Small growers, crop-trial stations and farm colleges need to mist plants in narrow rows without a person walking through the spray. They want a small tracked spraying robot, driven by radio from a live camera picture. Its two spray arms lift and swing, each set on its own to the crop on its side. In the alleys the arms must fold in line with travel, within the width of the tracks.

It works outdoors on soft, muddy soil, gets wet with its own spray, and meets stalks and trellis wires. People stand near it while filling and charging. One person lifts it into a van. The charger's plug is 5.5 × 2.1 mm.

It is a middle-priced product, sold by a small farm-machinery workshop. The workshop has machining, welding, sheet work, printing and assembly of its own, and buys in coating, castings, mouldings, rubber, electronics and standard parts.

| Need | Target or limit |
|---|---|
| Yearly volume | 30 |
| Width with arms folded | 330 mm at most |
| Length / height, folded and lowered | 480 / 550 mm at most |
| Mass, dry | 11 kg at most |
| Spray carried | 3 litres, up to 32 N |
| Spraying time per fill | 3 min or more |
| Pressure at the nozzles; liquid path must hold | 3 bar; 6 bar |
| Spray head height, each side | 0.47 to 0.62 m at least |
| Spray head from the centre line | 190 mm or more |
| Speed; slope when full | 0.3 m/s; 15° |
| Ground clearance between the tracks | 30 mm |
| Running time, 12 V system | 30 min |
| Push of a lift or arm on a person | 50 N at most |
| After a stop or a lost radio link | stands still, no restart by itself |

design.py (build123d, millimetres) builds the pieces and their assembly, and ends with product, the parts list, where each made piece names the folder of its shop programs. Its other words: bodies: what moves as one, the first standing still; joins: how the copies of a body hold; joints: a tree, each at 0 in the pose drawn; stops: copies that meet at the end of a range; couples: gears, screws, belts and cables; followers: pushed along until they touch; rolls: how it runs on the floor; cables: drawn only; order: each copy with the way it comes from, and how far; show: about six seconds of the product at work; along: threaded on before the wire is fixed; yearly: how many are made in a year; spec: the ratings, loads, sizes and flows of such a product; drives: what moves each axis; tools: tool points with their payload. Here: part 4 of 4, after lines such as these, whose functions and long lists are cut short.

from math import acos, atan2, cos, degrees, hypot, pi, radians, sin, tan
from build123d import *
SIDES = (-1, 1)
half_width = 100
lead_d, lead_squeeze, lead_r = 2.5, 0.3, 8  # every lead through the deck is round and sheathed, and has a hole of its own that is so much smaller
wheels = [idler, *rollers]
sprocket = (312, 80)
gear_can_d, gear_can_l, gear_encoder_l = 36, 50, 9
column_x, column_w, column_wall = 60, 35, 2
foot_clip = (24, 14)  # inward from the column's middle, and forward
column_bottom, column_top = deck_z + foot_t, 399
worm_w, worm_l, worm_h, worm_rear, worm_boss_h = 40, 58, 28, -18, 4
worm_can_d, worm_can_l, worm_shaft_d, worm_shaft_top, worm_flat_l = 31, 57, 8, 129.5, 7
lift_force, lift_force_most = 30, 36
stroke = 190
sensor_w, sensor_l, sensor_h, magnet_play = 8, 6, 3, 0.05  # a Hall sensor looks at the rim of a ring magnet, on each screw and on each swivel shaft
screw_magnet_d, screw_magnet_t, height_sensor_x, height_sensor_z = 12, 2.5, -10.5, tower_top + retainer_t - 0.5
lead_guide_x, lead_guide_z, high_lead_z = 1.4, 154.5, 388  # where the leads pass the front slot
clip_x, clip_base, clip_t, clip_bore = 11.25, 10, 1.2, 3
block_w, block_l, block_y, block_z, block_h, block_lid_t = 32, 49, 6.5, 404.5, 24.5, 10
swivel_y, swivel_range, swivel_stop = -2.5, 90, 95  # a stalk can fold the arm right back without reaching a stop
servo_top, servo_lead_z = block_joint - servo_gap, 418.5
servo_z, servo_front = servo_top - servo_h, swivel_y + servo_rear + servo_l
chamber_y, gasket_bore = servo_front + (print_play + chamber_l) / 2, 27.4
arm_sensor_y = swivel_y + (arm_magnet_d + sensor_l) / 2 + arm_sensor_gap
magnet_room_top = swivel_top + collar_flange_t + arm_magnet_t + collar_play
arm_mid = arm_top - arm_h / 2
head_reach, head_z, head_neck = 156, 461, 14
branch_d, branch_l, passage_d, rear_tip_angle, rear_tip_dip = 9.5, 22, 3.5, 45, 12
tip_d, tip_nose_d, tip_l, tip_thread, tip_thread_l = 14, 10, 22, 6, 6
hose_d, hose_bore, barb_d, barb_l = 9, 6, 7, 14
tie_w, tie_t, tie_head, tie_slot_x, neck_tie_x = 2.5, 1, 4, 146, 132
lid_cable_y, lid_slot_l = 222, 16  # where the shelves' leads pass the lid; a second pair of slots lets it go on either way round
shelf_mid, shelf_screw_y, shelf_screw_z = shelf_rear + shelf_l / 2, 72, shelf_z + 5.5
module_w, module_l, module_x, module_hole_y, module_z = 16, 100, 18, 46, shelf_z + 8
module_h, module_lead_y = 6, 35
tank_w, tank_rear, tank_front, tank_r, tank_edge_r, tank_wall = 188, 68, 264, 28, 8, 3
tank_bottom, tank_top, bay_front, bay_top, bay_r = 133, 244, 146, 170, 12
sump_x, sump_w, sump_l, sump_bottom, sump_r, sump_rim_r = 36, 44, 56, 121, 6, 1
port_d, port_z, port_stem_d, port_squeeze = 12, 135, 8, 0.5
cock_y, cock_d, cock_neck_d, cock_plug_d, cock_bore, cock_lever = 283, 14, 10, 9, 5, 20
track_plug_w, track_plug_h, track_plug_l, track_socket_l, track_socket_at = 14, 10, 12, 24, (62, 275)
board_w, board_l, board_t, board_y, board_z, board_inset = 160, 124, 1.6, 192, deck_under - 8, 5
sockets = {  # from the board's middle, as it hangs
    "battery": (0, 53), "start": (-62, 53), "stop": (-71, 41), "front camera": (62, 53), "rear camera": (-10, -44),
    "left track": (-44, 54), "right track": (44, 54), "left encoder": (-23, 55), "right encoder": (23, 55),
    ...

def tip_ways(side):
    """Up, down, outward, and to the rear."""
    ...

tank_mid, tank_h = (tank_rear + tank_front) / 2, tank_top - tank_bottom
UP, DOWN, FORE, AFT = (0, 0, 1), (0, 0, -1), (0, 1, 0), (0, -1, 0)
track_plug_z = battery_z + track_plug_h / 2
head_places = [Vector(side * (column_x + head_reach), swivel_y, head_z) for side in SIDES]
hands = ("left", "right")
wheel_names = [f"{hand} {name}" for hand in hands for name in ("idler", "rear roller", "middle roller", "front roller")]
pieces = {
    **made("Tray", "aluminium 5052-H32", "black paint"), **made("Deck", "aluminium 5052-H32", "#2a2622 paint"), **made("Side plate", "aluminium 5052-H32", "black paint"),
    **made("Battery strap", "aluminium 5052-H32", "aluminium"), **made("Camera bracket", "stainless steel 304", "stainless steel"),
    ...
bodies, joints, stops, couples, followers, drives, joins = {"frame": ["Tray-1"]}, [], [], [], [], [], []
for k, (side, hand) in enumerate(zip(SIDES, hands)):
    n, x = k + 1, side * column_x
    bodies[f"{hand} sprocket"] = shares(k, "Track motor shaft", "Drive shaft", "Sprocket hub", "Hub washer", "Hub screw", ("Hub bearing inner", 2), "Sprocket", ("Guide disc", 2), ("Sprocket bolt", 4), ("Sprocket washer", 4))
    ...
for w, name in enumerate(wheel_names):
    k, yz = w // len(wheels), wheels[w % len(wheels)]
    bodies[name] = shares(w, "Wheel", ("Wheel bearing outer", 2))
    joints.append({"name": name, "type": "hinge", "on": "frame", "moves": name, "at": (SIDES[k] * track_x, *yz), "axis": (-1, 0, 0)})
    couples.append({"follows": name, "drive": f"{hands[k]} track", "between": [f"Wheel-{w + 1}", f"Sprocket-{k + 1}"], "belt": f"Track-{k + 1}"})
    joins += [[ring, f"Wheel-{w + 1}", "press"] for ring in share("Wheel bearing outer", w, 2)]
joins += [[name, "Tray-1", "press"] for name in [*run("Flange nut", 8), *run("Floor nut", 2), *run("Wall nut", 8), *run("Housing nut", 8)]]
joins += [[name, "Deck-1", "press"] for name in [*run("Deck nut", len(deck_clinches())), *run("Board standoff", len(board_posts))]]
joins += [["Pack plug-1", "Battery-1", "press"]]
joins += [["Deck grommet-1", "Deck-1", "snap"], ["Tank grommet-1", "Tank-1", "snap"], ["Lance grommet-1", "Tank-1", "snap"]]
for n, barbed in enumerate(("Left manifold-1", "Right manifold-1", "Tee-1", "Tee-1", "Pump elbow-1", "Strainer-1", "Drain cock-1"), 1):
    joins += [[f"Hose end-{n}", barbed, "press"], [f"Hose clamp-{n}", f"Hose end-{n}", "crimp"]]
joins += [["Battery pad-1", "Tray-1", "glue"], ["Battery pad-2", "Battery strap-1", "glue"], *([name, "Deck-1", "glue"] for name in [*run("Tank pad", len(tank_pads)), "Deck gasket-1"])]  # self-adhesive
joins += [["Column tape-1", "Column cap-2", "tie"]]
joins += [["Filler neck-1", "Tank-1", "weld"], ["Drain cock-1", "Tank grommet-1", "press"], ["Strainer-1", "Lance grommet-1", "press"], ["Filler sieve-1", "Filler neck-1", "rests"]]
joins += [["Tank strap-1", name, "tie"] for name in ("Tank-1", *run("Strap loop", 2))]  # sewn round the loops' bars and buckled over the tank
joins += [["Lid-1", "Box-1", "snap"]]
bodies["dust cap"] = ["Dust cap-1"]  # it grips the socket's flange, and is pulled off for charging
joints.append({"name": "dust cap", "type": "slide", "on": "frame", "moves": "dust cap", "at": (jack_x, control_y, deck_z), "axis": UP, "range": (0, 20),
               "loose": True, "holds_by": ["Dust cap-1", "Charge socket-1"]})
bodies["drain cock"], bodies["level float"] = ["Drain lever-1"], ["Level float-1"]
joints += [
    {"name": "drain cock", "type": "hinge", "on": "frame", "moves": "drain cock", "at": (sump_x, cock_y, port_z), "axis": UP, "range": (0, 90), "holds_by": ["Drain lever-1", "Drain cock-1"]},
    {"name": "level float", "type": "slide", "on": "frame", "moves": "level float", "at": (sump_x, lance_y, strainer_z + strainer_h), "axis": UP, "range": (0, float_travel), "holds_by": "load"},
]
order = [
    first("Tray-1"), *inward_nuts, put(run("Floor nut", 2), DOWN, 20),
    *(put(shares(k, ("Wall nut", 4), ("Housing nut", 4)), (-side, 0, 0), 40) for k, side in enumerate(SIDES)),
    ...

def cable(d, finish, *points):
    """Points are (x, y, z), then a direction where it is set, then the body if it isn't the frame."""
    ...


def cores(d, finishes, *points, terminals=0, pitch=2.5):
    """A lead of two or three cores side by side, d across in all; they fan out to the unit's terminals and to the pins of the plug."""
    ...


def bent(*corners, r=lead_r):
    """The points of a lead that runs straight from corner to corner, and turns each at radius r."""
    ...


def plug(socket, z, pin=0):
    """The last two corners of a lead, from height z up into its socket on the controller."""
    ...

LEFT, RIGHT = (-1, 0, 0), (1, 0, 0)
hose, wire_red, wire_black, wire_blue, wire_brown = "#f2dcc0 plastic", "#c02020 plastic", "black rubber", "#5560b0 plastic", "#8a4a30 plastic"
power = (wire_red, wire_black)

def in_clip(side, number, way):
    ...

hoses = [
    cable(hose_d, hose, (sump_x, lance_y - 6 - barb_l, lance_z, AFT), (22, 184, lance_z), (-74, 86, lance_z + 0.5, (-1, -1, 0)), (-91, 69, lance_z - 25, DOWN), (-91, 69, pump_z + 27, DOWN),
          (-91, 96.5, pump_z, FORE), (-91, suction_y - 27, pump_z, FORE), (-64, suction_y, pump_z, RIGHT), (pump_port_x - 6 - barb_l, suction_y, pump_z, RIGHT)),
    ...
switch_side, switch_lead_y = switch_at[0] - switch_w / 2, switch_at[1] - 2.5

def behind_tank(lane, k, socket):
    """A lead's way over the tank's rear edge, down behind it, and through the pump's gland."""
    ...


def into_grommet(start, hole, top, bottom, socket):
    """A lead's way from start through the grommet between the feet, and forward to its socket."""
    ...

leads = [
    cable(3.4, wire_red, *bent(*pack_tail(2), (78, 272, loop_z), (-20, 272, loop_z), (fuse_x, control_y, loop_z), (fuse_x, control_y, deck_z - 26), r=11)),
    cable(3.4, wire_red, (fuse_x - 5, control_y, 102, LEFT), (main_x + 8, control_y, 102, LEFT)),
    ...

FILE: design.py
for k, (side, hand) in enumerate(zip(SIDES, hands)):
    x, shelf_x, (plug_x, plug_y) = side * column_x, side * (half_width + module_x), track_socket_at
    can_rear, socket_back, plug_back = sprocket[0] - gear_can_d / 2, side * (plug_x - track_socket_l), side * (plug_x + track_plug_l)
    low_hole, height_hole, high_hole = ((5, 4, 6), (1, 2, 8))[k]
    clip_x_at, clip_z_at, inward = side * (column_x - foot_clip[0]), column_bottom + clip_bore, (-side, 0, 0)
    leads += [
        *cores(4.6, power, *bent((side * 24, can_rear, sprocket[1]), (side * 24, plug_y + 4, sprocket[1]), (side * 24, plug_y + 3, track_plug_z), (socket_back, plug_y + 3, track_plug_z)), terminals=4.5, pitch=0),
        cable(lead_d, wire_blue, *bent((side * 8, can_rear + 1, sprocket[1]), (side * 8, can_rear - 8, sprocket[1]), (side * 8, can_rear - 8, track_plug_z), (side * 20, plug_y - 3, track_plug_z),
                                       (socket_back, plug_y - 3, track_plug_z))),
        *cores(4.6, power, *bent((plug_back, plug_y + 3, track_plug_z), (side * 90, plug_y + 3, track_plug_z), (side * 90, 82, 61), (side * 64, 82, 61), (side * 64, 246, 61), *plug(f"{hand} track", 61), r=9.5), pitch=3.96),
        cable(lead_d, wire_blue, *bent((plug_back, plug_y - 3, track_plug_z), (side * 85, plug_y - 3, track_plug_z), (side * 85, 87, 61), (side * 68.5, 87, 61), (side * 68.5, 253, 61), (side * 36, 253, 61),
                                       *plug(f"{hand} encoder", 68))),
        *cores(3, power, *bent((x - side * 6, worm_rear + worm_l + worm_can_l, 88), (x - side * 6, board_y + sockets[f"{hand} lift"][1], 85), *plug(f"{hand} lift", 85)), terminals=8, pitch=3.96),
        cable(lead_d, wire_blue, *bent((x + switch_side, switch_lead_y, 157), (x + lead_guide_x, switch_lead_y + 2, lead_guide_z), (x + lead_guide_x, 19, lead_guide_z)), (x + lead_guide_x - side, 27.5, 146, DOWN),
              (x - side * 13, 31, 131), (clip_x_at, foot_clip[1] + 4, clip_z_at, AFT), (clip_x_at, foot_clip[1] - 3, clip_z_at, AFT), (side * 26, 0, 130, inward),
              *into_grommet((side * 20, 0, 130), low_hole, 130, 89, f"{hand} low")),
        cable(lead_d, wire_blue, *bent((x + height_sensor_x + 2, sensor_w / 2, lead_guide_z), (x - lead_guide_x, 10, lead_guide_z), (x - lead_guide_x, 19, lead_guide_z)), (x - lead_guide_x - side * 6, 30, 153),
              (x - side * 20, 29, 143), *into_grommet((side * 24, 15, 134), height_hole, 131, 93, f"{hand} height")),
        cable(lead_d, wire_black, (x + switch_side, switch_lead_y, high_lead_z, (-1, 0.6, -0.3)), (x + 2, 15, 383, (-0.2, 0.7, -1)), (x + side * 4, 22, 364),
              *in_clip(side, 1, DOWN), *in_clip(side, 0, DOWN), (x - side * 10, 21, 166), (side * 36, 16, 145), *into_grommet((side * 20, -1, 137), high_hole, 133, 85, f"{hand} high")),
        cable(1.3, wire_black, *((*point, f"{hand} carriage") for point in bent((x + 3, arm_sensor_y + sensor_l / 2, magnet_room_top - 1.5), (x + 3, chamber_y + 2, magnet_room_top - 1.5),
                                                                               (x + 3, chamber_y + 2, servo_lead_z), (x + 3, servo_front, servo_lead_z), r=4))),
        cable(lead_d, wire_blue, (shelf_x, shelf_mid + module_lead_y, module_z + module_h + 3, UP), (side * 113, 208, 262), (side * 102, lid_cable_y - 3, 274, (-side, 0.4, 0)), (side * 89, lid_cable_y, 261, (-side * 0.2, -0.2, -1)),
              (side * 83, lid_cable_y - 18, 249.5), (side * 78, 170, 253, AFT), *[(20, 135, 246), (-45, 121, 246)] * k, *[(-73, 130, 246)] * (1 - k), *behind_tank(2 * k, 2 + k, ("radio", "video")[k])),
    ]


def from_block(side):
    """A head's lead, from the servo down through the grommet under the block's chamber."""
    x, body = side * column_x, f"{hands[side > 0]} carriage"
    return (x, servo_front, servo_lead_z, (0, 1, -1), body), (x, chamber_y, servo_z + 4, DOWN, body), (x, chamber_y, block_z - 4, DOWN, body)


leads += [
    cable(lead_d, wire_brown, *from_block(-1), (-66, 36, 374), (-72, 42, 314), (-71, 42, 248, DOWN), (-67, 34, 237, (0.5, -1, 0)), (-62, 26, 248, UP), *in_clip(-1, 2, UP), (-40.5, 21, 357.5, RIGHT), (-32, 22, 349, DOWN),
          (-25, 22, 272), (0, 20, 247), (19, 18, 220), (19, 12, 179), *into_grommet((10, 9, 150), 3, 130, 93, "left servo")),
    cable(lead_d, wire_black, *from_block(1), (69, 33, 376), (78, 27, 340), (78, 25, 248, DOWN), (69, 25, 239, LEFT), (60, 25, 248, UP), *in_clip(1, 2, UP), (40.5, 21, 357.5, LEFT), (32, 22, 349, DOWN),
          (30, 22, 258), (20, 22, 212), (-5, 14, 184), *into_grommet((-9, 5, 156), 0, 132, 87, "right servo")),
]
cables = hoses + leads

product = {
    "name": "Tracked crop spraying robot",
    "yearly": 30,
    "pieces": pieces,
    "bodies": bodies,
    "joins": joins,
    "joints": joints,
    "stops": stops,
    "couples": couples,
    "followers": followers,
    "drives": drives,
    "tools": [{"on": f"{hand.title()} manifold-1", "at": tuple(at), "payload_kg": 0.1} for hand, at in zip(hands, head_places)],  # the filled hose and its pull
    "rolls": {"along": FORE, "wheels": [[wheel_names[w], f"Wheel-{w + 1}"] for w in (0, len(wheels))], "driven_by": "left idler"},
    "cables": cables,
    "order": order,
    "show": [
        {"move": {"left lift": 120, "right lift": stroke}, "seconds": 2},
        {"move": {"left track": 360, "right track": 360, "left swivel": 45, "right swivel": 45}, "seconds": 1.5},
        {"move": {"left track": 720, "right track": 720, "left swivel": -45, "right swivel": -45}, "seconds": 1.5},
        {"move": {"left lift": 0, "right lift": 0, "left swivel": 0, "right swivel": 0}, "seconds": 2},
    ],
    "spec": {
        "grams": 10000,
        "volts": 12,  # the parts' rating; the pack gives 9 to 12.6 V
        "loads": [{"on": "Tank-1", "newtons": 32, "way": DOWN, "at": (0, tank_mid, tank_bottom)}, *({"in": f"{hand.title()} manifold-1", "bar": 6} for hand in hands),
                  {"on": "Arm-2", "newtons": lift_force_most, "way": DOWN, "at": (column_x + tie_slot_x, swivel_y, arm_mid)}],  # a lift raises its arm against a wire
        "flows": [*({"of": "water", "bar": 3, "in": tuple(at + (-side * (head_neck + barb_l - 1), 0, 0)), "out": tuple(at + way * (branch_l + tip_l / 2)), "bore": 2}
                    for side, at in zip(SIDES, head_places) for way in tip_ways(side)),
                  {"of": "water", "bar": 0.02, "in": (sump_x, tank_front - 2, port_z), "out": (sump_x, cock_y + cock_d / 2 + barb_l, port_z), "open": {"drain cock": 90}, "shut": {"drain cock": 0}, "bore": 3}],
    },
}
